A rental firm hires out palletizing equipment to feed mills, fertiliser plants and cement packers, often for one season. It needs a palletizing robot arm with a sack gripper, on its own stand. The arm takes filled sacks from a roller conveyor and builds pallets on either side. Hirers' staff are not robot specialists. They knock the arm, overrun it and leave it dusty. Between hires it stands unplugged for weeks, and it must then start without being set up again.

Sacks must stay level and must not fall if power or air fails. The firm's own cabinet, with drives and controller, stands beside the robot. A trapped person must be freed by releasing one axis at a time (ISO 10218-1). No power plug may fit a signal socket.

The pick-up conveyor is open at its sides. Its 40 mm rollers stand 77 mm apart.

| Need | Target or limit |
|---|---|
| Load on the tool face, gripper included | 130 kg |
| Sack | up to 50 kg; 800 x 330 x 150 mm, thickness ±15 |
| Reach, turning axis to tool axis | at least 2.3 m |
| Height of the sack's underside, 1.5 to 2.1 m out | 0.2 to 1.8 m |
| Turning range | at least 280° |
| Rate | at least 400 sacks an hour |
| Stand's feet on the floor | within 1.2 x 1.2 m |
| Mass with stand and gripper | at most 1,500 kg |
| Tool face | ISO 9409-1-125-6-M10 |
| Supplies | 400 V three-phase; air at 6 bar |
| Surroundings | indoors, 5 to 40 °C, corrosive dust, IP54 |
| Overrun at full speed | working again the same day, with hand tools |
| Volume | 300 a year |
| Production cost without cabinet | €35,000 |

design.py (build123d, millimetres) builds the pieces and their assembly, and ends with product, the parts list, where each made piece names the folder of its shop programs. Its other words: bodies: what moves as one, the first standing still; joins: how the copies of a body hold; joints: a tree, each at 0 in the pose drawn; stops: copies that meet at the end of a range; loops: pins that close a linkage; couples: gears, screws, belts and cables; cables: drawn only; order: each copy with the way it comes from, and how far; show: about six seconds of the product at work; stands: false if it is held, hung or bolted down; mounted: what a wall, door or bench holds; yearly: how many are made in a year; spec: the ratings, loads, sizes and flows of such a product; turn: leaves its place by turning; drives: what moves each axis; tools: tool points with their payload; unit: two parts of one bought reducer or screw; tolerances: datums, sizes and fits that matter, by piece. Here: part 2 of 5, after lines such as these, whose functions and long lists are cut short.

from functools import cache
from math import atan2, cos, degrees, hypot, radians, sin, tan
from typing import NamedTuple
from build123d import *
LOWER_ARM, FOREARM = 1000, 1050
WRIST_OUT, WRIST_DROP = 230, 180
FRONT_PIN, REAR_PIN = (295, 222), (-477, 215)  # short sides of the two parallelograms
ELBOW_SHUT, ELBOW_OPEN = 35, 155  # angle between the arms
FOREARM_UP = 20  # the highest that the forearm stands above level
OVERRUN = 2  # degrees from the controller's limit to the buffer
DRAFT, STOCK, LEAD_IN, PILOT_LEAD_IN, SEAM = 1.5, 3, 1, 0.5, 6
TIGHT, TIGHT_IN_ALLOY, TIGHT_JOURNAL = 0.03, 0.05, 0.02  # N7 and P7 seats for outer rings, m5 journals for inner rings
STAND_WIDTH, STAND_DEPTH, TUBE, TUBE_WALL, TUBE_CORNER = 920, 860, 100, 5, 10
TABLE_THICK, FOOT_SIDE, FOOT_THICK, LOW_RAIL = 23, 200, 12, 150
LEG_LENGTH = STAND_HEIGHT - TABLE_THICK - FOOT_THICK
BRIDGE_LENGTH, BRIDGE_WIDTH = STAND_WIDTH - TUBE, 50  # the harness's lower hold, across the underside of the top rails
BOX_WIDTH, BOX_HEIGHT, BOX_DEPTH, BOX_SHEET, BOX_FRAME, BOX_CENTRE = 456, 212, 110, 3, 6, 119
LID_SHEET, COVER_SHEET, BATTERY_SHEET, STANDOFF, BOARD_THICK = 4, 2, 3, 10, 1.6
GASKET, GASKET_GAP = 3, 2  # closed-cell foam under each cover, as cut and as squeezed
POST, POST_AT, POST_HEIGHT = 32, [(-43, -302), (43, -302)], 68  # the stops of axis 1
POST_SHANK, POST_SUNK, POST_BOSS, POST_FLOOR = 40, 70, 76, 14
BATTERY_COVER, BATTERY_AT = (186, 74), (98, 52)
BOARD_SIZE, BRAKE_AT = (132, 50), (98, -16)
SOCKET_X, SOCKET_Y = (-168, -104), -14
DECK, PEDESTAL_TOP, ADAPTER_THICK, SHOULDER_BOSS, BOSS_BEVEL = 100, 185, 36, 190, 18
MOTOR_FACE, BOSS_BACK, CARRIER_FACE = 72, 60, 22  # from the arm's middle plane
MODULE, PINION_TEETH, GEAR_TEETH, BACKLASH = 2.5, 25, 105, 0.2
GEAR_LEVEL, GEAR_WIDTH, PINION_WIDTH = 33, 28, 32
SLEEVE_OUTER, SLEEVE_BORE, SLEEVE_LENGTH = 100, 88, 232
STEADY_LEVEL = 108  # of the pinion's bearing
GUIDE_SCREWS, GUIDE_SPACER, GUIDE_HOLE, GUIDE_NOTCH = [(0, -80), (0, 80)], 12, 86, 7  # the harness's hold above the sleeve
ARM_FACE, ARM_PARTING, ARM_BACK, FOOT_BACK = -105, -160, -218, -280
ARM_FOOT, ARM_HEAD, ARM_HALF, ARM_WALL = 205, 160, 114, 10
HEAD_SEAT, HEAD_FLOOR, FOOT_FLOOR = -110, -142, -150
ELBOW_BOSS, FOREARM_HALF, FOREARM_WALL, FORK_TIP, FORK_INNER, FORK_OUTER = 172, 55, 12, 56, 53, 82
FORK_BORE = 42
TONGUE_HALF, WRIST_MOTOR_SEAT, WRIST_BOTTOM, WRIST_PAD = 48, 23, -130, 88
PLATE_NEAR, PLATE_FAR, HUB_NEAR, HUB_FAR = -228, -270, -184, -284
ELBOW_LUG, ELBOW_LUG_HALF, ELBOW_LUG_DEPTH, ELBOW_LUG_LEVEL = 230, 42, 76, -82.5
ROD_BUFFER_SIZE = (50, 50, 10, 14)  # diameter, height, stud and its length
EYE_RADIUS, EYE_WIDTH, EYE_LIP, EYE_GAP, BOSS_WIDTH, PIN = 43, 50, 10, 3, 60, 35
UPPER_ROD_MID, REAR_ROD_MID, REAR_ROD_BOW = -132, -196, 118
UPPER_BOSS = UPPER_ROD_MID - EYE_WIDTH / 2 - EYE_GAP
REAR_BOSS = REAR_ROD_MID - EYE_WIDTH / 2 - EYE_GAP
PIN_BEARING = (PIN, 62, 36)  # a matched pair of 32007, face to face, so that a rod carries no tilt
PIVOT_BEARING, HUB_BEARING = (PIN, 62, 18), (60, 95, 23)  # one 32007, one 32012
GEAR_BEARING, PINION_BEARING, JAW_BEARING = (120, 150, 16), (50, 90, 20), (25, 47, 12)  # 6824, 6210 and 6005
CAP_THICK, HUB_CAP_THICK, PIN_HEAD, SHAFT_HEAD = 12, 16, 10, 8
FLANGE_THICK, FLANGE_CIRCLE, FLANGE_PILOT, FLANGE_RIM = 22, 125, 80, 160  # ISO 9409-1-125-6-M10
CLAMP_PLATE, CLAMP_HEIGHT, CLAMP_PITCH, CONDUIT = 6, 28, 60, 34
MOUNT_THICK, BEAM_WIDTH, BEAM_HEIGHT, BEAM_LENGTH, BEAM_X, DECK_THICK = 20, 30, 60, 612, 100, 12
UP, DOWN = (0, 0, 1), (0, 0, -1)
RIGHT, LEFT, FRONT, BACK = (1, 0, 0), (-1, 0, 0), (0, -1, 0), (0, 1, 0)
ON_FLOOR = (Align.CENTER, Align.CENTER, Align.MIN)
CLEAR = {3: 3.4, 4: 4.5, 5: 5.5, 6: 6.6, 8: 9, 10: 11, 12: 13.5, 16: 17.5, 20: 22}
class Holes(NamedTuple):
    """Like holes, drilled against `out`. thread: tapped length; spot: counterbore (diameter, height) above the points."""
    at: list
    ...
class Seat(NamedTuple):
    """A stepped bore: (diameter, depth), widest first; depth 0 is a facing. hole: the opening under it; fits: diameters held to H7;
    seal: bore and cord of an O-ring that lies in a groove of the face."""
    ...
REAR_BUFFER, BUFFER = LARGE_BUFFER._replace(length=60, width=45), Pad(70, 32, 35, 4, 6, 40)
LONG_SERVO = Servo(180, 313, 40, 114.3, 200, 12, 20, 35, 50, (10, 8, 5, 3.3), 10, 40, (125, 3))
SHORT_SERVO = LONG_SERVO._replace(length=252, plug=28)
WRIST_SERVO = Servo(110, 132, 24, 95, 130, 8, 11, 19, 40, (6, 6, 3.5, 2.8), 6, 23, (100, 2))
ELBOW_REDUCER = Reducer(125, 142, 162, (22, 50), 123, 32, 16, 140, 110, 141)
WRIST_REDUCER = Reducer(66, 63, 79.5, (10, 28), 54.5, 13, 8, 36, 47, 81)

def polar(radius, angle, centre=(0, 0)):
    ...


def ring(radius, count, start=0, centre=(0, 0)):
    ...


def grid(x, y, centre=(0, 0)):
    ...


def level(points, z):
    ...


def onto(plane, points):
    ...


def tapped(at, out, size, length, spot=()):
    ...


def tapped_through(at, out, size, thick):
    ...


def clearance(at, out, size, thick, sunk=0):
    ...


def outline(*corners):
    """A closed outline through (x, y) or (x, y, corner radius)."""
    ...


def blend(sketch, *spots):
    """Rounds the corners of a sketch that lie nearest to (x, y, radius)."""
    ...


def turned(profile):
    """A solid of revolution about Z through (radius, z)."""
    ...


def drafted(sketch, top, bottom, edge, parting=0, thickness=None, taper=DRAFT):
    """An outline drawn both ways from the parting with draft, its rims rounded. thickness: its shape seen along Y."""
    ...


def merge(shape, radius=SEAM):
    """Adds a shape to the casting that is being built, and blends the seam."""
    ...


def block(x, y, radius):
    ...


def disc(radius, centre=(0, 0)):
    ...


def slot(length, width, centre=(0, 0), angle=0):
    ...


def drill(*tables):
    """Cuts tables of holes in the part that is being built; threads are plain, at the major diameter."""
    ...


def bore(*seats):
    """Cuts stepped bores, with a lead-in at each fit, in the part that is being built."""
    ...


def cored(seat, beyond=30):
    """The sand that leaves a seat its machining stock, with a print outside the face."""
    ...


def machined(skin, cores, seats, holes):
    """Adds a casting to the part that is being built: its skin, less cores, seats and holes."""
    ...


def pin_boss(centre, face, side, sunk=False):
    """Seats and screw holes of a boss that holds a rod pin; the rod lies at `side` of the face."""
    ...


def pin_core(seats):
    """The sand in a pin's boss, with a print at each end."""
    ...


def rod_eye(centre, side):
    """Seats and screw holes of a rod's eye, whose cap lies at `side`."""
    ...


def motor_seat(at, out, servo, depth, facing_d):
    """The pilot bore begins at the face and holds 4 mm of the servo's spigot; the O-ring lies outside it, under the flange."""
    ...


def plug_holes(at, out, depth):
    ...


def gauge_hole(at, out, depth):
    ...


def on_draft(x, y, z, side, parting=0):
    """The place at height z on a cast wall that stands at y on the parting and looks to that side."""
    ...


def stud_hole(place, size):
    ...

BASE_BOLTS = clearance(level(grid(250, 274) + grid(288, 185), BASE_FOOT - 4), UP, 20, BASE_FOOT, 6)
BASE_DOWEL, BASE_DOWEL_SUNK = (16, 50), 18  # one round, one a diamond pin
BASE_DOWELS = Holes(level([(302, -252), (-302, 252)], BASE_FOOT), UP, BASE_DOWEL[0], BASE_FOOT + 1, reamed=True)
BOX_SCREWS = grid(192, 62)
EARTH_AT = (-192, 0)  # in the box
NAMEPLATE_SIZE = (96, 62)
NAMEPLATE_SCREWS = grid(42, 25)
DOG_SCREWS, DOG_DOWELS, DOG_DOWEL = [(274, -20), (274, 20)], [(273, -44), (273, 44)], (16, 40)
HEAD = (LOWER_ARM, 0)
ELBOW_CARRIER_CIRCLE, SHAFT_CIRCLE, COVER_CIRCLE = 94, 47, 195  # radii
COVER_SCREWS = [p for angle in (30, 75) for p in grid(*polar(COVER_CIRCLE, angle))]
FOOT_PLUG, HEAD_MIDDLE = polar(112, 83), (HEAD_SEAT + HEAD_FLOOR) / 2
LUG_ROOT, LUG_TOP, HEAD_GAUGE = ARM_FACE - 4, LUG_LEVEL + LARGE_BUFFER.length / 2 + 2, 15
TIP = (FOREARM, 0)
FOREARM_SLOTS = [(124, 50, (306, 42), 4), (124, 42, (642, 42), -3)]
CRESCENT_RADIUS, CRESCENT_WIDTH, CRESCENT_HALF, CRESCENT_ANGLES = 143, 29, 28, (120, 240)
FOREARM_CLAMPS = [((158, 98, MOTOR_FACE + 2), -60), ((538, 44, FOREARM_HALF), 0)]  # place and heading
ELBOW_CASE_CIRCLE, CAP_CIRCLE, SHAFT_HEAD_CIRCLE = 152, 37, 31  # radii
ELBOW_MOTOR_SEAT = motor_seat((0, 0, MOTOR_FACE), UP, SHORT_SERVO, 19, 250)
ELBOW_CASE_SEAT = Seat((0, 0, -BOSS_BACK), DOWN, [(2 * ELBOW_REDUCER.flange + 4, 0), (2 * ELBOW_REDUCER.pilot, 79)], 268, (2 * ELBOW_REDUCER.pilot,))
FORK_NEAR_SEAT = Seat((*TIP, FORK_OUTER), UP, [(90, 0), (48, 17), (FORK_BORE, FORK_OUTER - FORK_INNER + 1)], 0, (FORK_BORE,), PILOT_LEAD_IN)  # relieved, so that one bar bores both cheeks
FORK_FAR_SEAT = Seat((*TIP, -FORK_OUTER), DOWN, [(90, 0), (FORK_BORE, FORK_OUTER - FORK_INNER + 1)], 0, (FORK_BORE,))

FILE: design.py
ELBOW_MOTOR_THREADS = tapped(level(ring(SHORT_SERVO.circle / 2, 4, 45), MOTOR_FACE), UP, 12, 28)
ELBOW_CASE_THREADS = tapped(level(ring(ELBOW_CASE_CIRCLE, 16, 11.25), -BOSS_BACK), DOWN, 12, 31)
FORK_HEAD_THREADS = tapped(level(ring(SHAFT_HEAD_CIRCLE, 6, 0, TIP), FORK_OUTER), UP, 6, 16)
FORK_CAP_THREADS = tapped(level(ring(CAP_CIRCLE, 6, 0, TIP), -FORK_OUTER), DOWN, 5, 12)
FOREARM_CLAMP_THREADS = [tapped_through([(*polar(CLAMP_PITCH / 2, turn + way, at), at[2]) for way in (90, -90)], UP, 6, 16) for at, turn in FOREARM_CLAMPS]
FOREARM_PLUGS = [plug_holes([(*polar(ELBOW_BOSS - 1, a), 30)], (*polar(1, a), 0), 40) for a in (112, 248)]
FOREARM_HOLDS = [(176, -70), (186, 40), (490, 0), (930, -22), (930, 30)]
FOREARM_TOOLING = [Holes(level(FOREARM_HOLDS, side * (FORK_OUTER + 2)), (0, 0, side), 6, 50) for side in (1, -1)]
FOREARM_SEATS = [ELBOW_MOTOR_SEAT, ELBOW_CASE_SEAT, FORK_NEAR_SEAT, FORK_FAR_SEAT]
FOREARM_GAUGE = gauge_hole((*polar(ELBOW_BOSS - 1, HEAD_GAUGE + 90), -40), (*polar(1, HEAD_GAUGE + 90), 0), 12)  # beside the head's with the arms square
FOREARM_EYE_THREADS = [tapped([(0, ELBOW_BOSS - 0.5, 20)], BACK, 12, 20), tapped_through([(450, 128, 20)], BACK, 12, 15)]
# A buffer on the forearm's back meets the upper rod's eye 15 degrees before the parallelogram folds flat
ROD_STOP = Rot(0, 0, degrees(atan2(FRONT_PIN[1], FRONT_PIN[0])) - FOREARM_UP - OVERRUN - 90) * Pos(0, hypot(*FRONT_PIN))
ROD_LUG_FACE, ROD_LUG_ROOT = EYE_RADIUS + 1 + ROD_BUFFER_SIZE[1], -40
ROD_LUG_DEPTH, ROD_LUG_HALF = 46, 42
ROD_LUG_WALL, ROD_LUG_SPAN, ROD_LUG_RUN_OUT = 26, (345, 425), 50  # the back wall is thicker under the lug
ROD_BUFFER = ROD_STOP * Rot(0, 0, 90) * on_draft(0, -ROD_LUG_FACE + 2, UPPER_ROD_MID, 1, ROD_LUG_ROOT)
FOREARM_HOLES = [ELBOW_MOTOR_THREADS, ELBOW_CASE_THREADS, FORK_HEAD_THREADS, FORK_CAP_THREADS, *FOREARM_CLAMP_THREADS, *FOREARM_PLUGS,
                 FOREARM_GAUGE, *FOREARM_EYE_THREADS, stud_hole(ROD_BUFFER, ROD_BUFFER_SIZE)]
SHUT_LUG, OPEN_LUG = Rot(0, 0, 90 - ELBOW_SHUT + OVERRUN), Rot(0, 0, 90 - ELBOW_OPEN - OVERRUN)  # the lower arm lies along -Y


def forearm_thickness(wall, under_lug=()):
    near, far, beam, fork = MOTOR_FACE + 2 - wall, wall - BOSS_BACK - 2, FOREARM_HALF - wall, FORK_OUTER + 2 - wall
    return outline((-300, near), (195, near, 40), (245, beam, 40), (765, beam, 200), (945, fork, 200), (1200, fork),
                   (1200, -fork), (945, -fork, 200), (765, -beam, 200), *under_lug, (260, -beam, 100), (195, far, 100), (-300, far))


@cache
def forearm_skin():
    with BuildSketch() as side:
        add(outline((0, 150), (450, 130, 3000), (FOREARM, FORK_TIP), (FOREARM, -FORK_TIP), (900, -FORK_TIP, 400), (700, -30, 700), (400, -52, 700), (0, -170)))
        add(disc(ELBOW_BOSS))
        add(disc(FORK_TIP + 1, TIP))
        blend(side, (92, 146, 150), (90, -144, 150), (1030, 58, 100), (1040, -56, 100))
    face, outer, low, clear = ELBOW_LUG_HALF + BUFFER.height, -ELBOW_LUG - ELBOW_LUG_DEPTH / 2, ARM_FACE + 6, ELBOW_REDUCER.flange + 5
    ramp = outline((0, 0), (face + 130, 0), (face + 130, -FOREARM_HALF + 6), (face + 28, low, 20), (0, low))
    horn = outline((-10, 0, 6), (-10, -156, 6), (-face, -182, 14), (-face, outer, 7), (-face - 34, outer, 20), (-160, -160, 80), (-160, 0, 6))
    with BuildSketch() as behind:  # behind the boss the horn stands clear of the reducer's flange
        add(horn)
        add(disc(clear - 2), mode=Mode.SUBTRACT)
        blend(behind, (-160, -44, 7), (-30, -163, 7))
    with BuildSketch() as crescent:  # sunk beside the motor, inside the boss's rim
        with BuildLine(mode=Mode.PRIVATE) as line:
            CenterArc((0, 0), CRESCENT_RADIUS, -CRESCENT_HALF, 2 * CRESCENT_HALF)
        SlotArc(line.edge(), CRESCENT_WIDTH)
    tip = UPPER_ROD_MID - ROD_BUFFER_SIZE[0] / 2 - 2
    wedge = outline((0, 0), (ROD_LUG_FACE + 60, 0), (ROD_LUG_FACE + 60, -FOREARM_HALF - 10), (ROD_LUG_FACE + 26, tip), (0, tip))
    with BuildPart() as skin:
        add(drafted(side.sketch, 95, -95, 11, 0, forearm_thickness(0)))
        merge(SHUT_LUG * drafted(block((face, face + 124), (outer, -158), 6), -40, low - 5, 3, -40, ramp), 4)
        merge(OPEN_LUG * drafted(horn, 6, 20 - BOSS_BACK, 3), 5)
        add(OPEN_LUG * drafted(behind.sketch, 0, low, 3))
        for angle in CRESCENT_ANGLES:
            add(Rot(0, 0, angle) * drafted(crescent.sketch, MOTOR_FACE + 3, MOTOR_FACE - 10, 3, MOTOR_FACE + 3, taper=5), mode=Mode.SUBTRACT)
        merge(ROD_STOP * drafted(block((ROD_LUG_FACE - 2, ROD_LUG_FACE + ROD_LUG_DEPTH), (-ROD_LUG_HALF, ROD_LUG_HALF), 6), ROD_LUG_ROOT, tip - 5, 2, ROD_LUG_ROOT, wedge), 5)
    return skin.part


@cache
def forearm_cores():
    """The beam's hollow with its two windows, the gear room, the gap of the fork, and the pocket in the stop's horn."""
    with BuildSketch() as hollow:
        add(outline((60, 134), (450, 117, 3000), (956, 55, 12), (956, -42, 12), (900, -43, 400), (700, -17, 700), (400, -39, 700), (60, -138)))
        add(disc(ELBOW_BOSS - 6), mode=Mode.SUBTRACT)
        blend(hollow, (101, 132, 10), (110, -124, 10))
    side = hollow.sketch
    (start, end), plain, thick = ROD_LUG_SPAN, FOREARM_WALL - FOREARM_HALF, ROD_LUG_WALL - FOREARM_HALF
    under_lug = [(end + ROD_LUG_RUN_OUT, plain, 60), (end, thick, 60), (start, thick, 60), (start - ROD_LUG_RUN_OUT, plain, 60)]
    with BuildPart() as room:
        add(drafted(side, 95, -95, 8, 0, forearm_thickness(FOREARM_WALL, under_lug), 0))
        for window in FOREARM_SLOTS:
            extrude(slot(*window), FOREARM_HALF + 40)
    with BuildPart() as gears:
        add(cored(ELBOW_CASE_SEAT))
        add(turned([(0, 0), (134, 0), (134, 54, 14), (54, 54), (54, MOTOR_FACE + 35), (0, MOTOR_FACE + 35)]))
        with Locations(*level(ring(SHORT_SERVO.circle / 2, 4, 45), 30)):
            Cylinder(16, 30, align=ON_FLOOR, mode=Mode.SUBTRACT)
    with BuildPart() as gap:
        extrude(Plane.XZ * outline((FOREARM - 78, FORK_INNER, 14), (FOREARM + 90, FORK_INNER), (FOREARM + 90, -FORK_INNER), (FOREARM - 78, -FORK_INNER, 14)), 95, both=True)
    with BuildPart() as horn:
        extrude(OPEN_LUG * Pos(0, 0, -70) * slot(76, 28, (-118, -174), 103), 110)
    return [room.part, gears.part, gap.part, horn.part]


def make_forearm():
    with BuildPart() as part:
        machined(forearm_skin(), forearm_cores(), FOREARM_SEATS, FOREARM_HOLES + FOREARM_TOOLING)
    return part.part


# ---------------------------------------------------------------- Corner plate
PLATE_PARTING = PLATE_NEAR - 10
PLATE_RECESS = 10  # shallow, since both pins stand off the plate and twist it
HUB_RADIUS, HUB_CAP_CIRCLE = 72, 56
CLAMP_PLATE_HOLES, PLATE_CLAMP, PLATE_CLAMP_TURN = (85, 115), (108, 268), -60
PLATE_FRONT_SEATS, PLATE_FRONT_THREADS = pin_boss(FRONT_PIN, UPPER_BOSS, 1, UPPER_BOSS - BOSS_WIDTH - PLATE_FAR + STOCK)
PLATE_REAR_SEATS, PLATE_REAR_THREADS = pin_boss(REAR_PIN, REAR_BOSS, 1)
# Two bearings back to back, set by the shaft's nut. Their load centres lie 80 apart, so the rods' pull asks under 10 kN of a row rated at 82
HUB_SEAL, HUB_BORE, HUB_LENGTH = (70, HUB_BEARING[1], 10), HUB_BEARING[1] - TIGHT, HUB_NEAR - HUB_FAR
HUB_NEAR_SUNK, HUB_FAR_SUNK = HUB_SEAL[2] + 2, 4  # from each end of the hub to its bearing
HUB_SEATS = [Seat((0, 0, z), out, [(2 * HUB_RADIUS + 8, 0), (HUB_BORE, sunk + HUB_BEARING[2]), (85, HUB_LENGTH / 2 + 1)], 79, (HUB_BORE,))
             for z, out, sunk in ((HUB_NEAR, UP, HUB_NEAR_SUNK), (HUB_FAR, DOWN, HUB_FAR_SUNK))]
HUB_CAP_THREADS = tapped(level(ring(HUB_CAP_CIRCLE, 6), HUB_FAR), DOWN, 6, 14)
PLATE_CLAMP_THREADS = tapped(level([polar(r, PLATE_CLAMP_TURN, PLATE_CLAMP) for r in CLAMP_PLATE_HOLES], PLATE_FAR), DOWN, 6, 14)
PLATE_TOOLING = Holes(level([(-380, 196), (-110, 100), (-20, 140), (90, 125), (215, 190)], PLATE_NEAR), UP, 8, PLATE_NEAR - PLATE_FAR + 1)
PLATE_SEATS = [*PLATE_FRONT_SEATS, *PLATE_REAR_SEATS, *HUB_SEATS]
PLATE_HOLES = [PLATE_FRONT_THREADS, PLATE_REAR_THREADS, HUB_CAP_THREADS, PLATE_CLAMP_THREADS, PLATE_TOOLING]


@cache
def corner_plate_skin():
    (fx, fy), (rx, ry) = FRONT_PIN, REAR_PIN
    side = outline((fx - 6, fy + 36, 5), (-20, 182, 500), (rx + 4, ry + 32, 5), (rx - 8, ry - 30, 5), (-150, 85, 250), (-45, -40, 20), (50, -35, 20), (125, 112, 120), (fx + 12, fy - 34, 5))
    recesses = [outline((-410, 212, 6), (-412, 186, 6), (-140, 104, 100), (-92, 58, 8), (-30, 92, 10), (30, 92, 10), (74, 66, 6), (112, 128, 20), (112, 186, 8), (-20, 164, 400))]
    with BuildPart() as skin:
        add(drafted(side, PLATE_NEAR, PLATE_FAR, 4, PLATE_PARTING))
        for recess in recesses:
            add(drafted(recess, PLATE_FAR + PLATE_RECESS, PLATE_FAR - 1, 3, PLATE_FAR - 1, taper=3), mode=Mode.SUBTRACT)
        merge(drafted(disc(HUB_RADIUS), HUB_NEAR + STOCK, HUB_FAR - STOCK, 4, PLATE_PARTING))
        merge(drafted(disc(EYE_RADIUS + 3, FRONT_PIN), UPPER_BOSS + STOCK, PLATE_FAR - STOCK, 3, PLATE_PARTING))
        merge(drafted(disc(EYE_RADIUS + 1, REAR_PIN), REAR_BOSS + STOCK, REAR_BOSS - BOSS_WIDTH - STOCK, 3, PLATE_PARTING))
    return skin.part


@cache
def corner_plate_cores():
    with BuildPart() as hub:
        for seat in HUB_SEATS:
            add(cored(seat))
    return [hub.part, pin_core(PLATE_FRONT_SEATS), pin_core(PLATE_REAR_SEATS)]


def make_corner_plate():
    with BuildPart() as part:
        machined(corner_plate_skin(), corner_plate_cores(), PLATE_SEATS, PLATE_HOLES)
    return part.part


# ---------------------------------------------------------------- Rods
UPPER_ROD_SECTION, REAR_ROD_SECTION, ROD_WEB = (60, 32), (80, 42), 12
UPPER_POCKETS, UPPER_POCKET = (228, 525, 822), (256, 38)
REAR_POCKETS, REAR_POCKET_WIDTH, REAR_BOSSES = ((0.1, 0.45), (0.55, 0.9)), 52, (0.075, 0.5, 0.925)  # as parts of the bow's length
UPPER_EYES = [rod_eye((0, 0), 1), rod_eye(TIP, 1)]
REAR_EYES = [rod_eye((0, 0), -1), rod_eye(HEAD, 1)]
BOW_RADIUS = (LOWER_ARM ** 2 / 4 + REAR_ROD_BOW ** 2) / (2 * REAR_ROD_BOW)
BOW_HALF = degrees(atan2(LOWER_ARM / 2, BOW_RADIUS - REAR_ROD_BOW))


def on_bow(part, out=0):
    return polar(BOW_RADIUS + out, 90 + BOW_HALF * (1 - 2 * part), (LOWER_ARM / 2, REAR_ROD_BOW - BOW_RADIUS))


UPPER_TOOLING = Holes(level([(x, 0) for x in UPPER_POCKETS], ROD_WEB / 2), UP, 5.5, ROD_WEB + 1)
REAR_PAD, REAR_PAD_HALF = 34, REAR_ROD_SECTION[1] / 2 + 3
REAR_TOOLING = Holes(level([on_bow(p) for p in REAR_BOSSES], REAR_PAD_HALF), UP, 8, 2 * REAR_PAD_HALF + 1)


def bowed(start, end, width):
    with BuildSketch() as sketch:
        with BuildLine(mode=Mode.PRIVATE) as line:
            ThreePointArc(on_bow(start), on_bow((start + end) / 2), on_bow(end))
        SlotArc(line.edge(), width)
    face = sketch.face()
    return Sketch([face if face.normal_at().Z > 0 else -face])


def rod_body(beam, thick, pockets, ends):
    """An I-beam with pockets on both faces between two eyes."""
    with BuildPart() as skin:
        add(drafted(beam, thick / 2, -thick / 2, 4))
        for pocket in pockets:
            add(drafted(pocket, thick / 2 + 1, ROD_WEB / 2, 4, thick / 2 + 1, taper=8), mode=Mode.SUBTRACT)
            add(drafted(pocket, -ROD_WEB / 2, -thick / 2 - 1, 4, -thick / 2 - 1, taper=8), mode=Mode.SUBTRACT)
        for end in ends:
            merge(drafted(disc(EYE_RADIUS + 1, end), EYE_WIDTH / 2 + STOCK, -EYE_WIDTH / 2 - STOCK, 3))
    return skin.part


@cache
def upper_rod_skin():
    width, thick = UPPER_ROD_SECTION
    return rod_body(slot(FOREARM + width, width, (FOREARM / 2, 0)), thick, [slot(*UPPER_POCKET, (x, 0)) for x in UPPER_POCKETS], [(0, 0), TIP])


@cache
def rear_rod_skin():
    width, thick = REAR_ROD_SECTION
    pockets = [bowed(a + 0.02, b - 0.01, REAR_POCKET_WIDTH) if a < 0.5 else bowed(a + 0.01, b - 0.02, REAR_POCKET_WIDTH) for a, b in REAR_POCKETS]
    with BuildPart() as skin:
        add(rod_body(bowed(0, 1, width), thick, pockets, [(0, 0), HEAD]))
        for part in REAR_BOSSES:
            add(drafted(disc(REAR_PAD / 2, on_bow(part)), REAR_PAD_HALF, -REAR_PAD_HALF, 1.5, taper=3))
    return skin.part


def eye_cores(eyes):
    return [cored(seats[0]) for seats, threads in eyes]


def make_upper_rod():
    with BuildPart() as part:
        machined(upper_rod_skin(), eye_cores(UPPER_EYES), [s for seats, _ in UPPER_EYES for s in seats], [t for _, t in UPPER_EYES] + [UPPER_TOOLING])
    return part.part


def make_rear_rod():
    with BuildPart() as part:
        machined(rear_rod_skin(), eye_cores(REAR_EYES), [s for seats, _ in REAR_EYES for s in seats], [t for _, t in REAR_EYES] + [REAR_TOOLING])
    return part.part


# ---------------------------------------------------------------- Wrist housing
FLANGE_AXIS = Plane((WRIST_OUT, 0, 0), x_dir=RIGHT, z_dir=BACK)
WRIST_CASE_CIRCLE, SEAL_WIDTH, PIVOT_BOSS = 72, 7, 53
TONGUE_SHOULDER = TONGUE_HALF - SEAL_WIDTH - PIVOT_BEARING[2]  # two bearings back to back, which the shaft's nut sets
WRIST_CLAMP = (95, -4)
VALVE_PLATE_SCREWS = [(288, -14), (288, 6)]
HORN_SEATS, HORN_THREADS = pin_boss(FRONT_PIN, UPPER_BOSS, 1)
TONGUE_BORE = PIVOT_BEARING[1] - TIGHT_IN_ALLOY
TONGUE_SEATS = [Seat((0, 0, side * TONGUE_HALF), (0, 0, side), [(120, 0), (TONGUE_BORE, TONGUE_HALF - TONGUE_SHOULDER), (55, TONGUE_HALF + 1)], 49, (TONGUE_BORE,))
                for side in (1, -1)]
WRIST_CASE_SEAT = Seat((WRIST_OUT, WRIST_BOTTOM, 0), FRONT, [(176, 0), (2 * WRIST_REDUCER.pilot, 41)], 89, (2 * WRIST_REDUCER.pilot,))
WRIST_MOTOR_BORE = motor_seat((WRIST_OUT, WRIST_MOTOR_SEAT, 0), BACK, WRIST_SERVO, 35, 152)
WRIST_CASE_THREADS = tapped(onto(FLANGE_AXIS.offset(WRIST_BOTTOM), ring(WRIST_CASE_CIRCLE, 12, 15)), FRONT, 6, 16)
WRIST_MOTOR_THREADS = tapped(onto(FLANGE_AXIS.offset(WRIST_MOTOR_SEAT), ring(WRIST_SERVO.circle / 2, 4, 45)), BACK, 8, 18)
WRIST_PAD_THREADS = tapped(level([(WRIST_CLAMP[0] + r, WRIST_CLAMP[1]) for r in CLAMP_PLATE_HOLES] + VALVE_PLATE_SCREWS, WRIST_PAD), UP, 6, 14)
WRIST_PLUGS = [plug_holes([(WRIST_OUT, -70, 81)], UP, 26), plug_holes([(WRIST_OUT + 81, -70, 0)], RIGHT, 26)]
PIVOT_PLUG = plug_holes([(0, -PIVOT_BOSS, 0)], FRONT, 28)  # greases the pivot's bearings
WRIST_GAUGE = gauge_hole((WRIST_OUT - 81, -118, 0), LEFT, 10)  # over the flange's at its zero
WRIST_TOOLING = Holes(level([(80, -17), (124, -17)], 9), UP, 8, 19)
WRIST_SEATS = [*HORN_SEATS, *TONGUE_SEATS, WRIST_CASE_SEAT, WRIST_MOTOR_BORE]
WRIST_HOLES = [HORN_THREADS, WRIST_CASE_THREADS, WRIST_MOTOR_THREADS, WRIST_PAD_THREADS, *WRIST_PLUGS, PIVOT_PLUG, WRIST_GAUGE, WRIST_TOOLING]
HORN_ROWS = [(-48, 232, -56, 100, 36), (0, 240, -86, 96, 42), (50, 254, -126, 86, 46), (105, 270, -168, 76, 46), (160, 284, -188, 68, 42), (FRONT_PIN[1], FRONT_PIN[0], -190, 62, 42)]  # Y, X, Z, width, thickness


@cache
def wrist_body():
    with BuildSketch() as tongue:
        add(outline((0, -46), (185, -58, 10), (185, 20, 10), (110, 20, 80), (0, 46)))
        add(disc(52))
        blend(tongue, (24, -47, 60), (36, 38, 60))
    with BuildPart() as body:
        barrel = turned([(0, WRIST_BOTTOM - STOCK), (81, WRIST_BOTTOM - STOCK), (81, -62, 10), (87, -52, 10), (87, -14, 8), (60, -8), (0, -8)])
        add(FLANGE_AXIS.location * barrel)
        add(drafted(tongue.sketch, TONGUE_HALF - 5, 5 - TONGUE_HALF, 7))
        for side in (1, -1):
            ends = side * (TONGUE_HALF - 4), side * 9
            add(drafted(block((62, 142), (-40, 7), 12), max(ends), min(ends), 5, ends[0], taper=6), mode=Mode.SUBTRACT)
        merge(drafted(disc(PIVOT_BOSS), TONGUE_HALF + STOCK, -TONGUE_HALF - STOCK, 3))
        add(drafted(block((WRIST_OUT - 60, WRIST_OUT + 60), (-30, WRIST_MOTOR_SEAT + 4), 5), 60, -60, 3))
        add(drafted(block((160, 302), (-28, 19), 6), WRIST_PAD, 0, 4))
    return body.part


@cache
def wrist_skin():
    with BuildPart() as skin:
        for y, x, z, width, thick in HORN_ROWS:
            with BuildSketch(Plane((x, y, z), x_dir=RIGHT, z_dir=BACK)):
                RectangleRounded(width, thick, 12)
        loft()
        add(wrist_body())
        merge(drafted(disc(EYE_RADIUS + 1, FRONT_PIN), UPPER_BOSS + STOCK, UPPER_BOSS - BOSS_WIDTH - STOCK, 3, UPPER_BOSS - BOSS_WIDTH / 2))
    return skin.part

@cache
def wrist_cores():
    with BuildPart() as room:
        add(cored(WRIST_CASE_SEAT))
        add(cored(WRIST_MOTOR_BORE))
        add(FLANGE_AXIS.location * turned([(0, -100), (56, -100), (58, -80, 10), (64, -60, 10), (64, -24, 12), (44.5, -8), (44.5, WRIST_MOTOR_SEAT), (0, WRIST_MOTOR_SEAT)]))
        add(FLANGE_AXIS.location * turned([(0, WRIST_BOTTOM - 16), (81, WRIST_BOTTOM - 16), (81, WRIST_BOTTOM - STOCK), (0, WRIST_BOTTOM - STOCK)]))
    with BuildPart() as pivot:
        for seat in TONGUE_SEATS:
            add(cored(seat))
    return [room.part, pivot.part, pin_core(HORN_SEATS)]


def make_wrist_housing():
    with BuildPart() as part:
        machined(wrist_skin(), wrist_cores(), WRIST_SEATS, WRIST_HOLES)
    return part.part


# ---------------------------------------------------------------- Stand
LEG_AT = grid((STAND_WIDTH - TUBE) / 2, (STAND_DEPTH - TUBE) / 2)
LONG_RAIL, SHORT_RAIL = STAND_WIDTH - 2 * TUBE, STAND_DEPTH - 2 * TUBE
TABLE_OPENING, ANCHOR_HOLE = 400, 18
ANCHORS = [(75, 75), (-75, -75)]
JACK_THREADS = tapped_through([(x, -y, FOOT_THICK) for x, y in ANCHORS], UP, 16, FOOT_THICK)  # screws level the stand before it is shimmed and anchored
AIR_BRACKET, AIR_BRACKET_THICK, AIR_AT, AIR_SCREWS = (180, 50), 12, (-340, 440), [(-78, 16), (78, -16)]  # on the inner side of the near left leg
AIR_BRACKET_THREADS = tapped_through(level(AIR_SCREWS, AIR_BRACKET_THICK), UP, 6, AIR_BRACKET_THICK)
TABLE_TOOLING = Holes(level(ring(232, 8, 22.5), TABLE_THICK), UP, CLEAR[6], TABLE_THICK + 1)  # under the base
TABLE_HOLES = [tapped_through([(x, y, TABLE_THICK) for x, y, _ in BASE_BOLTS.at], UP, 20, TABLE_THICK),
               Holes([(x, y, TABLE_THICK) for x, y, _ in BASE_DOWELS.at], UP, BASE_DOWEL[0], TABLE_THICK + 1, reamed=True)]


def square_tube(length):
    with BuildPart() as part:
        with BuildSketch():
            RectangleRounded(TUBE, TUBE, TUBE_CORNER)
            RectangleRounded(TUBE - 2 * TUBE_WALL, TUBE - 2 * TUBE_WALL, TUBE_CORNER - TUBE_WALL, mode=Mode.SUBTRACT)
        extrude(amount=length)
    return part.part


def make_stand_leg():
    return square_tube(LEG_LENGTH)


def make_long_rail():
    return square_tube(LONG_RAIL)


def make_short_rail():
    return square_tube(SHORT_RAIL)


def pierced(shape, circles=(), windows=()):
    """A flat blank: its shape less round holes (points, diameter) and windows."""
    with BuildSketch() as flat:
        add(shape)
        for points, d in circles:
            with Locations(*points):
                Circle(d / 2, mode=Mode.SUBTRACT)
        for window in windows:
            add(window, mode=Mode.SUBTRACT)
    return flat.sketch


def panel(width, height, radius, centre=(0, 0)):
    return block((centre[0] - width / 2, centre[0] + width / 2), (centre[1] - height / 2, centre[1] + height / 2), radius)


def plate(flat, thick, *holes):
    with BuildPart() as part:
        extrude(flat, thick, UP)
        drill(*holes)
    return part.part


def stand_foot_flat():
    return pierced(panel(FOOT_SIDE, FOOT_SIDE, 10), [(ANCHORS, ANCHOR_HOLE), ([(0, 0)], 20)])


def make_stand_foot():
    return plate(stand_foot_flat(), FOOT_THICK, JACK_THREADS)


def air_bracket_flat():
    return panel(*AIR_BRACKET, 6)


def make_air_bracket():
    return plate(air_bracket_flat(), AIR_BRACKET_THICK, AIR_BRACKET_THREADS)


def stand_top_flat():
    return pierced(panel(STAND_WIDTH, STAND_DEPTH, TUBE_CORNER), [([(0, 0)], TABLE_OPENING)])


def make_stand_top():
    return plate(stand_top_flat(), TABLE_THICK, TABLE_TOOLING, *TABLE_HOLES)


# ---------------------------------------------------------------- Connector box: X across, Y up, Z outward
FRAME_SIZE = (BOX_WIDTH - 2 * BOX_SHEET, BOX_HEIGHT - 2 * BOX_SHEET)
LID_SCREWS = grid(216, 94) + [(216, 0), (-216, 0), (-30, 94), (-30, -94)]
SOCKET_SCREWS = [p for x in SOCKET_X for p in grid(16, 51.5, (x, SOCKET_Y))]  # heavy connector, size 16B
BATTERY_SCREWS, BOARD_POSTS = grid(85, 29), grid(61, 20)
CELL_HOLDERS, HOLDER_PEG = [(-24, 11), (-24, -11)], (23.25, -6)  # Keystone 2460
BATTERY_PLUG, BRAKE_INLET, BRAKE_OUTLETS = (44, 0), (-48, 0), [(x, 14) for x in (-22, 0, 22, 44)]  # on the boards
BLANK_SIZE, BLANK_AT, BLANK_SCREWS = (42, 96), (-42, -8), grid(13, 40)
AIR_INLETS = [(46, -60), (108, -60)]
SIDE_COVER, SIDE_COVER_AT, SIDE_COVER_SCREWS = (34, 92), (-10, 48), [(0, -37), (0, 37)]
CLINCH_HOLE = 4.2
ENTRY_AT, ENTRY_SIZE, ENTRY_WINDOW, ENTRY_SCREWS = (102, 0), (147, 80, 17), (112, 56), grid(65, 16)  # the harness's hold, across the box from the sockets
FRAME_WINDOW, BATTERY_WINDOW, BLANK_WINDOW = (414, 172, 8), (148, 58, 4), (26, 62, 3)
REAR_FRAME_THREADS = tapped_through([(ENTRY_AT[0] + x, ENTRY_AT[1] + y, BOX_FRAME) for x, y in ENTRY_SCREWS], UP, 5, BOX_FRAME)
BATTERY_COVER_HOLES = Holes(level(BOARD_POSTS, BATTERY_SHEET), UP, CLINCH_HOLE, BATTERY_SHEET + 1)
FRONT_FRAME_HOLES = tapped_through(level(LID_SCREWS, BOX_FRAME), UP, 5, BOX_FRAME)
LID_HOLES = [tapped_through(level(SOCKET_SCREWS + [(BATTERY_AT[0] + x, BATTERY_AT[1] + y) for x, y in BATTERY_SCREWS]
                                  + [(BLANK_AT[0] + x, BLANK_AT[1] + y) for x, y in BLANK_SCREWS], LID_SHEET), UP, 4, LID_SHEET),
             Holes([(BRAKE_AT[0] + x, BRAKE_AT[1] + y, LID_SHEET) for x, y in BOARD_POSTS], UP, CLINCH_HOLE, LID_SHEET + 1)]
HOOD_HOLES = tapped_through([(BOX_WIDTH / 2, SIDE_COVER_AT[0] + y, SIDE_COVER_AT[1]) for _, y in SIDE_COVER_SCREWS], RIGHT, 3, BOX_SHEET)
HOOD_WINDOW = (20, 56, 4)


def make_box_hood():
    x, y, t = BOX_WIDTH / 2, BOX_HEIGHT / 2, BOX_SHEET
    with BuildPart() as part:
        extrude(outline((-x, -y), (-x, y, 2 * t), (x, y, 2 * t), (x, -y), (x - t, -y), (x - t, y - t, t), (t - x, y - t, t), (t - x, -y)), BOX_DEPTH)
        with BuildSketch(Plane((x, *SIDE_COVER_AT), x_dir=DOWN, z_dir=RIGHT)):
            RectangleRounded(*HOOD_WINDOW)
        extrude(amount=-t, mode=Mode.SUBTRACT)
        drill(HOOD_HOLES)
    return part.part


def box_floor_flat():
    return panel(FRAME_SIZE[0], BOX_DEPTH, 0.5)


def make_box_floor():
    return plate(box_floor_flat(), BOX_SHEET)


def rear_frame_flat():
    return pierced(panel(*FRAME_SIZE, 4), [([*BOX_SCREWS, EARTH_AT], CLEAR[6])], [panel(*ENTRY_WINDOW, 3, ENTRY_AT)])


def make_rear_frame():
    return plate(rear_frame_flat(), BOX_FRAME, REAR_FRAME_THREADS)


def front_frame_flat():
    return pierced(panel(*FRAME_SIZE, 4), [], [panel(*FRAME_WINDOW)])


def make_front_frame():
    return plate(front_frame_flat(), BOX_FRAME, FRONT_FRAME_HOLES)


def box_lid_flat():
    windows = [panel(35, 84, 3, (x, SOCKET_Y)) for x in SOCKET_X] + [panel(*BATTERY_WINDOW, BATTERY_AT), panel(*BLANK_WINDOW, BLANK_AT)]
    return pierced(panel(BOX_WIDTH, BOX_HEIGHT, 6), [(LID_SCREWS, CLEAR[5]), (AIR_INLETS, 14.4)], windows)


def make_box_lid():
    return plate(box_lid_flat(), LID_SHEET, *LID_HOLES)


def battery_cover_flat():
    return pierced(panel(*BATTERY_COVER, 4), [(BATTERY_SCREWS, CLEAR[4])])


def make_battery_cover():
    return plate(battery_cover_flat(), BATTERY_SHEET, BATTERY_COVER_HOLES)


def blanking_plate_flat():
    return pierced(panel(*BLANK_SIZE, 4), [(BLANK_SCREWS, CLEAR[4])])


def make_blanking_plate():
    return plate(blanking_plate_flat(), COVER_SHEET)


def side_cover_flat():
    return pierced(panel(*SIDE_COVER, 10), [(SIDE_COVER_SCREWS, CLEAR[3])])


def make_side_cover():
    return plate(side_cover_flat(), COVER_SHEET)


def lid_gasket_flat():
    return pierced(panel(BOX_WIDTH, BOX_HEIGHT, 6), [(LID_SCREWS, CLEAR[5])], [panel(*FRAME_WINDOW)])


def make_lid_gasket():
    return plate(lid_gasket_flat(), GASKET)


def battery_gasket_flat():
    return pierced(battery_cover_flat(), [], [panel(*BATTERY_WINDOW)])


def make_battery_gasket():
    return plate(battery_gasket_flat(), GASKET)


def blanking_gasket_flat():
    return pierced(blanking_plate_flat(), [], [panel(*BLANK_WINDOW)])


def make_blanking_gasket():
    return plate(blanking_gasket_flat(), GASKET)


def side_gasket_flat():
    return pierced(side_cover_flat(), [], [panel(*HOOD_WINDOW)])


def make_side_gasket():
    return plate(side_gasket_flat(), GASKET)


def nameplate_flat():
    return pierced(panel(*NAMEPLATE_SIZE, 3), [(NAMEPLATE_SCREWS, CLEAR[3])])


def make_nameplate():
    return plate(nameplate_flat(), 1)


def board_flat():
    return pierced(panel(*BOARD_SIZE, 2), [(BOARD_POSTS, 3.2)])


def make_battery_board():
    pegs = [(x + side * HOLDER_PEG[0], y + side * HOLDER_PEG[1]) for x, y in CELL_HOLDERS for side in (1, -1)]
    return plate(pierced(board_flat(), [(pegs, 2.65)]), BOARD_THICK)


def make_brake_board():
    return plate(board_flat(), BOARD_THICK)


def foot_cover_flat():
    return pierced(disc(ARM_FOOT - 2), [(COVER_SCREWS, CLEAR[6]), ([(FOOT_PLUG[0], -FOOT_PLUG[1])], 30)])  # with a way to the grease plug


def make_foot_cover():
    return plate(foot_cover_flat(), BOX_SHEET)


# ---------------------------------------------------------------- Brackets for conduit and valves
CLAMP_PLATE_THREADS = tapped_through([(0, y, CLAMP_PLATE) for y in (-CLAMP_PITCH / 2, CLAMP_PITCH / 2)], UP, 6, CLAMP_PLATE)
VALVE_AT, VALVE_SIZE, VALVE_SCREWS = (326, 22), (50, 72, 34), [(0, -24), (0, 24)]
VALVE_PLATE_THREADS = tapped_through([(VALVE_AT[0] + x, VALVE_AT[1] + y, CLAMP_PLATE) for x, y in VALVE_SCREWS], UP, 5, CLAMP_PLATE)
GROMMET_SEAT = [([(0, 0)], GUIDE_HOLE), ([(GUIDE_HOLE / 2, 0)], GUIDE_NOTCH)]


def clamp_plate_flat():
    end = CLAMP_PLATE_HOLES[1] + 14
    shape = outline((-18, -40, 6), (22, -40, 6), (50, -16, 10), (end, -16, 6), (end, 16, 6), (50, 16, 10), (22, 40, 6), (-18, 40, 6))
    return pierced(shape, [([(x, 0) for x in CLAMP_PLATE_HOLES], CLEAR[6])])


def make_clamp_plate():
    return plate(clamp_plate_flat(), CLAMP_PLATE, CLAMP_PLATE_THREADS)


def harness_guide_flat():
    with BuildSketch() as flat:
        add(disc(GUIDE_HOLE / 2 + 13))
        add(slot(2 * GUIDE_SCREWS[1][1] + 28, 28, angle=90))
        blend(flat, *[(x, y, 20) for x, y in grid(14, 54)])
    return pierced(flat.sketch, [*GROMMET_SEAT, (GUIDE_SCREWS, CLEAR[8])])


def make_harness_guide():
    return plate(harness_guide_flat(), CLAMP_PLATE)


def harness_bridge_flat():
    with BuildSketch() as flat:
        add(disc((GUIDE_HOLE + BRIDGE_WIDTH) / 2))
        add(panel(BRIDGE_WIDTH, BRIDGE_LENGTH, 6))
        blend(flat, *[(x, y, 40) for x, y in grid(BRIDGE_WIDTH / 2, GUIDE_HOLE)])
    return pierced(flat.sketch, GROMMET_SEAT)


def make_harness_bridge():
    return plate(harness_bridge_flat(), CLAMP_PLATE)


def valve_plate_flat():
    return pierced(block((277, 356), (-26, 64), 5), [(VALVE_PLATE_SCREWS, CLEAR[6])])


def make_valve_plate():
    return plate(valve_plate_flat(), CLAMP_PLATE, VALVE_PLATE_THREADS)


# ---------------------------------------------------------------- Turned pieces: profiles as (radius, z)
def broken(*corners):
    """A profile through (radius, z) or (radius, z, chamfer)."""
    points = []
    for before, corner, after in zip(corners[-1:] + corners, corners, corners[1:] + corners[:1]):
        for other in (before, after) if len(corner) > 2 else ():
            part = corner[2] / hypot(other[0] - corner[0], other[1] - corner[1])
            points.append((corner[0] + (other[0] - corner[0]) * part, corner[1] + (other[1] - corner[1]) * part))
        points += [corner] * (len(corner) == 2)
    return points


def bush(inner, outer, length, edge=0.5):
    return broken((inner / 2, 0, edge), (outer / 2, 0, edge), (outer / 2, length, edge), (inner / 2, length, edge))


def undercut(hole, d, low, high):
    """The corners of a groove in a bore, from the top down."""
    return [(hole / 2, high), (d / 2, high), (d / 2, low), (hole / 2, low)]


def lathed(profile, *holes):
    with BuildPart() as part:
        revolve(Plane.XZ * outline(*profile), Axis.Z)
        drill(*holes)
    return part.part


SLIP = 0.02  # a radius: what comes off a shaft or pilot that slides home
PIN_NUT, HUB_NUT = (35, 1.5, 52, 8), (60, 2, 80, 11)  # self-locking, sizes of KM7 and KM12: thread, pitch, outside, height
SPACER_LENGTH, SPACER_OUTER = EYE_GAP + EYE_LIP, 42
PIN_JOURNAL = BOSS_WIDTH + SPACER_LENGTH + PIN_BEARING[2]
HUB_SHOULDER, HUB_JOURNAL = HEAD_FLOOR - HUB_NEAR + HUB_NEAR_SUNK, HEAD_FLOOR - HUB_FAR - HUB_FAR_SUNK
WRIST_SHOULDER = FORK_OUTER - TONGUE_SHOULDER - PIVOT_BEARING[2]
WRIST_JOURNAL = 2 * FORK_OUTER
CONE_SET_BACK = 0.05  # of a tapered bearing's inner ring from the outer ring's back, as a part of its width
PIVOT_SPACER_HALF = TONGUE_SHOULDER + CONE_SET_BACK * PIVOT_BEARING[2]
NUT_RELIEF = 3


def nut_end(z, nut):
    """A journal's end at z with the relief and thread for a locknut of the bearing's bore; the thread is 6g, so the bearing passes its crests."""
    radius, root, end = nut[0] / 2, nut[0] / 2 - nut[1], z + nut[3] + 2
    return [(radius - SLIP, z - NUT_RELIEF / 2, 0.5), (root, z - NUT_RELIEF / 2), (root, z + NUT_RELIEF / 2), (radius, z + NUT_RELIEF / 2, 0.5), (radius, end, nut[1]), (0, end)]


ROD_PIN_PROFILE = broken((0, -PIN_HEAD), (30, -PIN_HEAD, 1), (30, 0, 0.5), (PIN / 2 - SLIP, 0), *nut_end(PIN_JOURNAL, PIN_NUT))
ROD_PIN_HOLES = clearance(level(ring(24, 4, 45), -PIN_HEAD), DOWN, 6, PIN_HEAD)
WRIST_SHAFT_PROFILE = broken((0, -SHAFT_HEAD), (39, -SHAFT_HEAD, 1), (39, 0, 0.5), (FORK_BORE / 2 - SLIP, 0), (FORK_BORE / 2 - SLIP, WRIST_SHOULDER, 1), (PIN / 2 - SLIP, WRIST_SHOULDER),
                             *nut_end(WRIST_JOURNAL + 1, PIN_NUT))
WRIST_SHAFT_HOLES = clearance(level(ring(SHAFT_HEAD_CIRCLE, 6), -SHAFT_HEAD), DOWN, 6, SHAFT_HEAD)
PLATE_SHAFT_PROFILE = broken((0, -6), (30 - SLIP, -6, 1), (30 - SLIP, 0), (59, 0, 1), (59, 16, 1), (35, 16), (35, HUB_SHOULDER, 1), (30 - SLIP, HUB_SHOULDER),
                             *nut_end(HUB_JOURNAL, HUB_NUT))
PLATE_SHAFT_HOLES = clearance(level(ring(SHAFT_CIRCLE, 6), 16), UP, 10, 16)
PIN_SPACER_PROFILE = bush(PIN + 0.1, SPACER_OUTER, SPACER_LENGTH)
# The bush is pressed into the fork's far cheek, which closes it on the journal. The nut clamps it, both inner rings and the spacer to the shaft's shoulder;
# the spacer is faced to suit its bearings and gives their preload
BUSH_LENGTH, BUSH_LAND, PULLER_GROOVE = WRIST_SHOULDER + 1, FORK_OUTER - FORK_INNER + 1, (38, 4, 8)  # the groove: diameter, from, to
WRIST_BUSH_PROFILE = broken((PIN / 2, 0, 0.5), ((FORK_BORE + TIGHT_IN_ALLOY) / 2, 0, 0.5), ((FORK_BORE + TIGHT_IN_ALLOY) / 2, BUSH_LAND), (FORK_BORE / 2 - SLIP, BUSH_LAND + 1),
                            (FORK_BORE / 2 - SLIP, BUSH_LENGTH, 0.5), (PIN / 2, BUSH_LENGTH, 0.5), *undercut(PIN, *PULLER_GROOVE))
PIVOT_SPACER_PROFILE = bush(PIN + 0.1, SPACER_OUTER, 2 * PIVOT_SPACER_HALF)
CABLE_SLEEVE_PROFILE = bush(SLEEVE_BORE, SLEEVE_OUTER + 0.09, SLEEVE_LENGTH, 1.5)
# The post is the weak link of axis 1's stop. Struck 40 above its thicker shank, it bears the drive's peak (25 kN) and folds at 47 to 75 kN, which dog and socket bear.
# It takes about 3 kJ, the second post the rest of a crash at full speed (3.3 kJ), and they are renewed
POST_STEP = (POST_SHANK - POST) / 2
POST_THREAD = tapped([(0, 0, -POST_SUNK)], DOWN, 8, 16)
POST_PROFILE = broken((0, -POST_SUNK), (POST_SHANK / 2 - SLIP, -POST_SUNK, 1), (POST_SHANK / 2 - SLIP, 0), (POST / 2 + POST_STEP / 4, POST_STEP / 2), (POST / 2, 1.5 * POST_STEP),
                      (POST / 2, POST_HEIGHT, 2), (0, POST_HEIGHT))


def cap_profile(outer, thick, bearing, room, room_depth):
    """A cap whose spigot enters the bearing's seat, with room for the locknut."""
    spigot = EYE_WIDTH - EYE_LIP - PIN_BEARING[2]
    return broken((0, room_depth), (room / 2, room_depth), (room / 2, -spigot, 0.5), (bearing / 2 - 0.05, -spigot, 0.5), (bearing / 2 - 0.05, 0), (outer, 0, 0.5), (outer, thick, 1.5), (0, thick))


EYE_CAP_PROFILE = cap_profile(EYE_RADIUS, CAP_THICK, PIN_BEARING[1], 54, 8)
EYE_CAP_HOLES = clearance(level(ring(CAP_CIRCLE, 6), CAP_THICK - 5), UP, 5, CAP_THICK - 5, 6)
FORK_CAP_PROFILE = broken((0, 12), (27, 12), (27, 0, 0.5), (EYE_RADIUS, 0, 0.5), (EYE_RADIUS, 15, 1.5), (0, 15))
FORK_CAP_HOLES = clearance(level(ring(CAP_CIRCLE, 6), CAP_THICK - 5), UP, 5, CAP_THICK - 5, 9)
HUB_CAP_PROFILE = cap_profile(HUB_RADIUS - 6, HUB_CAP_THICK, HUB_BEARING[1], 84, 12)
HUB_CAP_HOLES = clearance(level(ring(HUB_CAP_CIRCLE, 6), HUB_CAP_THICK - 6), UP, 6, HUB_CAP_THICK - 6, 7)

WRIST_CARRIER_CIRCLE, FLANGE_RECESS, TOOL_DOWEL = 30, 6, polar(FLANGE_CIRCLE / 2, 0)
TOOL_FLANGE_PROFILE = broken((0, FLANGE_RECESS), (FLANGE_PILOT / 2, FLANGE_RECESS), (FLANGE_PILOT / 2, 0, 1), (FLANGE_RIM / 2, 0, 1), (FLANGE_RIM / 2, FLANGE_THICK + 3, 1),
                             (WRIST_REDUCER.carrier, FLANGE_THICK + 3, 0.5), (WRIST_REDUCER.carrier, FLANGE_THICK), (0, FLANGE_THICK))
TOOL_FLANGE_SCREWS = clearance(level(ring(WRIST_CARRIER_CIRCLE, 9, 20), FLANGE_RECESS + 9), DOWN, 10, FLANGE_THICK - FLANGE_RECESS - 9, 10)  # with the clocking pin they hold 2400 N m
FLANGE_PIN, FLANGE_PIN_PLAY = (8, 20), 0.04  # a diamond pin: the recess centres the flange, the pin only clocks it
TOOL_FLANGE_CLOCK = Holes([(WRIST_REDUCER.clock, 0, 0)], DOWN, FLANGE_PIN[0], FLANGE_THICK + 1, reamed=True)
TOOL_FLANGE_PLUG = plug_holes([(0, 0, FLANGE_RECESS)], DOWN, FLANGE_THICK)._replace(thread=FLANGE_THICK)  # lets the grease out under the reducer
TOOL_FLANGE_GAUGE = gauge_hole((-FLANGE_RIM / 2, 0, FLANGE_THICK / 2), LEFT, 10)
TOOL_FLANGE_THREADS = tapped_through(level(ring(FLANGE_CIRCLE / 2, 6, 30), 0), DOWN, 10, FLANGE_THICK + 3)
TOOL_FLANGE_DOWEL = Holes([(*TOOL_DOWEL, 0)], DOWN, 10, 13, reamed=True)

GEAR_TOP, GEAR_SCREW_CIRCLE, GEAR_RECESS = GEAR_WIDTH + 3 + GEAR_BEARING[2], 72, (164, 3)
GEAR_JOURNAL, PINION_JOURNAL = GEAR_BEARING[0] + TIGHT_JOURNAL, PINION_BEARING[0] + TIGHT_JOURNAL
CENTRE_GEAR_PROFILE = broken((52, GEAR_RECESS[1]), (GEAR_RECESS[0] / 2, GEAR_RECESS[1]), (GEAR_RECESS[0] / 2, 0, 0.5),
                             (MODULE * (GEAR_TEETH + 2) / 2, 0), (MODULE * (GEAR_TEETH + 2) / 2, GEAR_WIDTH), (64, GEAR_WIDTH),
                             (64, GEAR_WIDTH + 3, 0.5), (GEAR_JOURNAL / 2, GEAR_WIDTH + 3), (GEAR_JOURNAL / 2, GEAR_TOP, 1), (52, GEAR_TOP, 1))
CENTRE_GEAR_HOLES = clearance(level(ring(GEAR_SCREW_CIRCLE, 8), GEAR_WIDTH - 9), UP, 8, GEAR_WIDTH - 12, 10)
CENTRE_GEAR_PULLERS = Holes(level(ring(104, 4, 22.5), GEAR_WIDTH), UP, 9, GEAR_WIDTH + 1)
PINION_LENGTH = PEDESTAL_TOP + ADAPTER_THICK - 6 - GEAR_LEVEL + 2
PINION_SOCKET, PINION_WEB = LONG_SERVO.shaft_length - 6, 62
PINION_SEAT = (STEADY_LEVEL - GEAR_LEVEL + 2, STEADY_LEVEL - GEAR_LEVEL + 3 + PINION_BEARING[2])
PINION_KEYWAY = (LONG_SERVO.key[0], LONG_SERVO.shaft / 2 + LONG_SERVO.key[3], 38)  # width, reach, length
PINION_RELIEF = (43, PINION_LENGTH - PINION_SOCKET, PINION_LENGTH - PINION_KEYWAY[2])  # slotting tool and grinding wheel run out in it: diameter, from, to
PINION_PROFILE = broken((9, 0, 1), (MODULE * (PINION_TEETH + 2) / 2, 0), (MODULE * (PINION_TEETH + 2) / 2, PINION_WIDTH), (27.5, PINION_WIDTH), (27.5, PINION_SEAT[0], 0.5),
                        (PINION_JOURNAL / 2, PINION_SEAT[0]), (PINION_JOURNAL / 2, PINION_SEAT[1]), (24.75, PINION_SEAT[1] + 1), (24.75, PINION_LENGTH, 1),
                        (LONG_SERVO.shaft / 2 + SLIP, PINION_LENGTH, 1), *undercut(LONG_SERVO.shaft + 2 * SLIP, *PINION_RELIEF)[:3], (CLEAR[10] / 2, PINION_LENGTH - PINION_SOCKET),
                        (CLEAR[10] / 2, PINION_LENGTH - PINION_SOCKET - PINION_WEB), (9, PINION_LENGTH - PINION_SOCKET - PINION_WEB))


def make_rod_pin():
    return lathed(ROD_PIN_PROFILE, ROD_PIN_HOLES)


def make_wrist_shaft():
    return lathed(WRIST_SHAFT_PROFILE, WRIST_SHAFT_HOLES)


def make_plate_shaft():
    return lathed(PLATE_SHAFT_PROFILE, PLATE_SHAFT_HOLES)


def make_pin_spacer():
    return lathed(PIN_SPACER_PROFILE)


def make_stop_post():
    return lathed(POST_PROFILE, POST_THREAD)


def make_wrist_bush():
    return lathed(WRIST_BUSH_PROFILE)


def make_pivot_spacer():
    return lathed(PIVOT_SPACER_PROFILE)


def make_cable_sleeve():
    return lathed(CABLE_SLEEVE_PROFILE)


def make_eye_cap():
    return lathed(EYE_CAP_PROFILE, EYE_CAP_HOLES)


def make_fork_cap():
    return lathed(FORK_CAP_PROFILE, FORK_CAP_HOLES)


def make_hub_cap():
    return lathed(HUB_CAP_PROFILE, HUB_CAP_HOLES)


def make_tool_flange():
    return lathed(TOOL_FLANGE_PROFILE, TOOL_FLANGE_SCREWS, TOOL_FLANGE_THREADS, TOOL_FLANGE_DOWEL, TOOL_FLANGE_CLOCK, TOOL_FLANGE_PLUG, TOOL_FLANGE_GAUGE)


def toothed(teeth):
    """The outline of an involute spur gear of 20 degrees, with a tooth on +X."""
    pitch = MODULE * teeth / 2
    base, root, tip = pitch * cos(radians(20)), pitch - 1.25 * MODULE, pitch + MODULE

    def roll(radius):
        t = max(radius ** 2 / base ** 2 - 1, 0) ** 0.5
        return degrees(t - atan2(t, 1))

    def half(radius):
        return 90 / teeth - degrees(BACKLASH / 4 / pitch) + roll(pitch) - roll(radius)

    start = max(base, root)
    radii = [start + (tip - start) * k / 4 for k in range(5)]
    with BuildSketch() as sketch:
        with BuildLine():
            for k in range(teeth):
                mid, step = 360 * k / teeth, 360 / teeth
                for side in (-1, 1):
                    Spline(*[polar(r, mid + side * half(r)) for r in radii])
                    if start > root:
                        Line(polar(root, mid + side * half(root)), polar(start, mid + side * half(start)))
                ThreePointArc(polar(tip, mid - half(tip)), polar(tip, mid), polar(tip, mid + half(tip)))
                ThreePointArc(polar(root, mid + half(root)), polar(root, mid + step / 2), polar(root, mid + step - half(root)))
        make_face()
    return sketch.sketch


def make_centre_gear():
    with BuildPart() as part:
        revolve(Plane.XZ * outline(*[(min(r, MODULE * (GEAR_TEETH - 4) / 2), z) for r, z in CENTRE_GEAR_PROFILE]), Axis.Z)
        extrude(pierced(toothed(GEAR_TEETH), [([(0, 0)], MODULE * (GEAR_TEETH - 6))]), GEAR_WIDTH, UP)
        drill(CENTRE_GEAR_HOLES, CENTRE_GEAR_PULLERS)
    return part.part


def make_turret_pinion():
    width, reach, length = PINION_KEYWAY
    with BuildPart() as part:
        revolve(Plane.XZ * outline(*dict.fromkeys((min(r, 27.5), z) for r, z in PINION_PROFILE)), Axis.Z)
        extrude(pierced(toothed(PINION_TEETH), [([(0, 0)], 40)]), PINION_WIDTH, UP)
        with Locations((0, 0, PINION_LENGTH - length)):
            Box(reach, width, length, align=(Align.MIN, Align.CENTER, Align.MIN), mode=Mode.SUBTRACT)
    return part.part


# ---------------------------------------------------------------- Milled pieces of the arm
ADAPTER_SEAT = Seat((0, 0, ADAPTER_THICK), UP, [(LONG_SERVO.pilot, 10), (72, ADAPTER_THICK + 9)], 0, (LONG_SERVO.pilot,), PILOT_LEAD_IN, LONG_SERVO.seal)
ADAPTER_HOLES = clearance(level(ring(LONG_SERVO.circle / 2, 4, 45), ADAPTER_THICK), UP, 12, ADAPTER_THICK)
ADAPTER_SPIGOT = (LONG_SERVO.pilot - 0.06, 8)
DOG_PLATE, DOG_FIN, DOG_HEIGHT = ((256, 364), (-60, 60), 18), ((288, 348), (-12, 12)), 48
DOG_SCREW_HOLES = clearance(level(DOG_SCREWS, -DOG_PLATE[2]), DOWN, 12, DOG_PLATE[2])
DOG_DOWEL_HOLES = Holes(level(DOG_DOWELS, -DOG_PLATE[2]), DOWN, DOG_DOWEL[0], DOG_PLATE[2] + 1, reamed=True)  # reamed together with the turret's


def adapter_outline():
    return panel(LONG_SERVO.side, LONG_SERVO.side, 16)


def make_motor_adapter():
    with BuildPart() as part:
        extrude(adapter_outline(), ADAPTER_THICK)
        extrude(disc(ADAPTER_SPIGOT[0] / 2), -ADAPTER_SPIGOT[1])
        chamfer(edges().group_by(Axis.Z)[0], PILOT_LEAD_IN)
        bore(ADAPTER_SEAT)
        drill(ADAPTER_HOLES)
    return part.part


def make_stop_dog():
    with BuildPart() as part:
        extrude(block(*DOG_PLATE[:2], 8), -DOG_PLATE[2])
        extrude(block(*DOG_FIN, 3), -DOG_HEIGHT)
        drill(DOG_SCREW_HOLES, DOG_DOWEL_HOLES)
    return part.part


# ---------------------------------------------------------------- Gripper
MOUNT_SIZE, MOUNT_BOLT_Y, BEAM_BOLT_Y = (2 * BEAM_X + BEAM_WIDTH, 190), 70, (110, 200)
MOUNT_SPIGOT = (FLANGE_PILOT - 0.06, 4)
MOUNT_FLANGE_HOLES = clearance(level(ring(FLANGE_CIRCLE / 2, 6, 30), 11 - MOUNT_THICK), DOWN, 10, MOUNT_THICK - 11, 12)
BEAM_SLEEVE, SLEEVE_PROUD = 14, 4  # steel sleeves take the bolts' clamp off the profile; two stand proud and locate the frame on the mount
MOUNT_BEAM_HOLES = [Holes([(BEAM_X, s * MOUNT_BOLT_Y, SLEEVE_PROUD - MOUNT_THICK) for s in (-1, 1)], DOWN, CLEAR[8], MOUNT_THICK, spot=(BEAM_SLEEVE, SLEEVE_PROUD + 0.5)),
                    clearance([(-BEAM_X, s * MOUNT_BOLT_Y, -MOUNT_THICK) for s in (-1, 1)], DOWN, 8, MOUNT_THICK)]
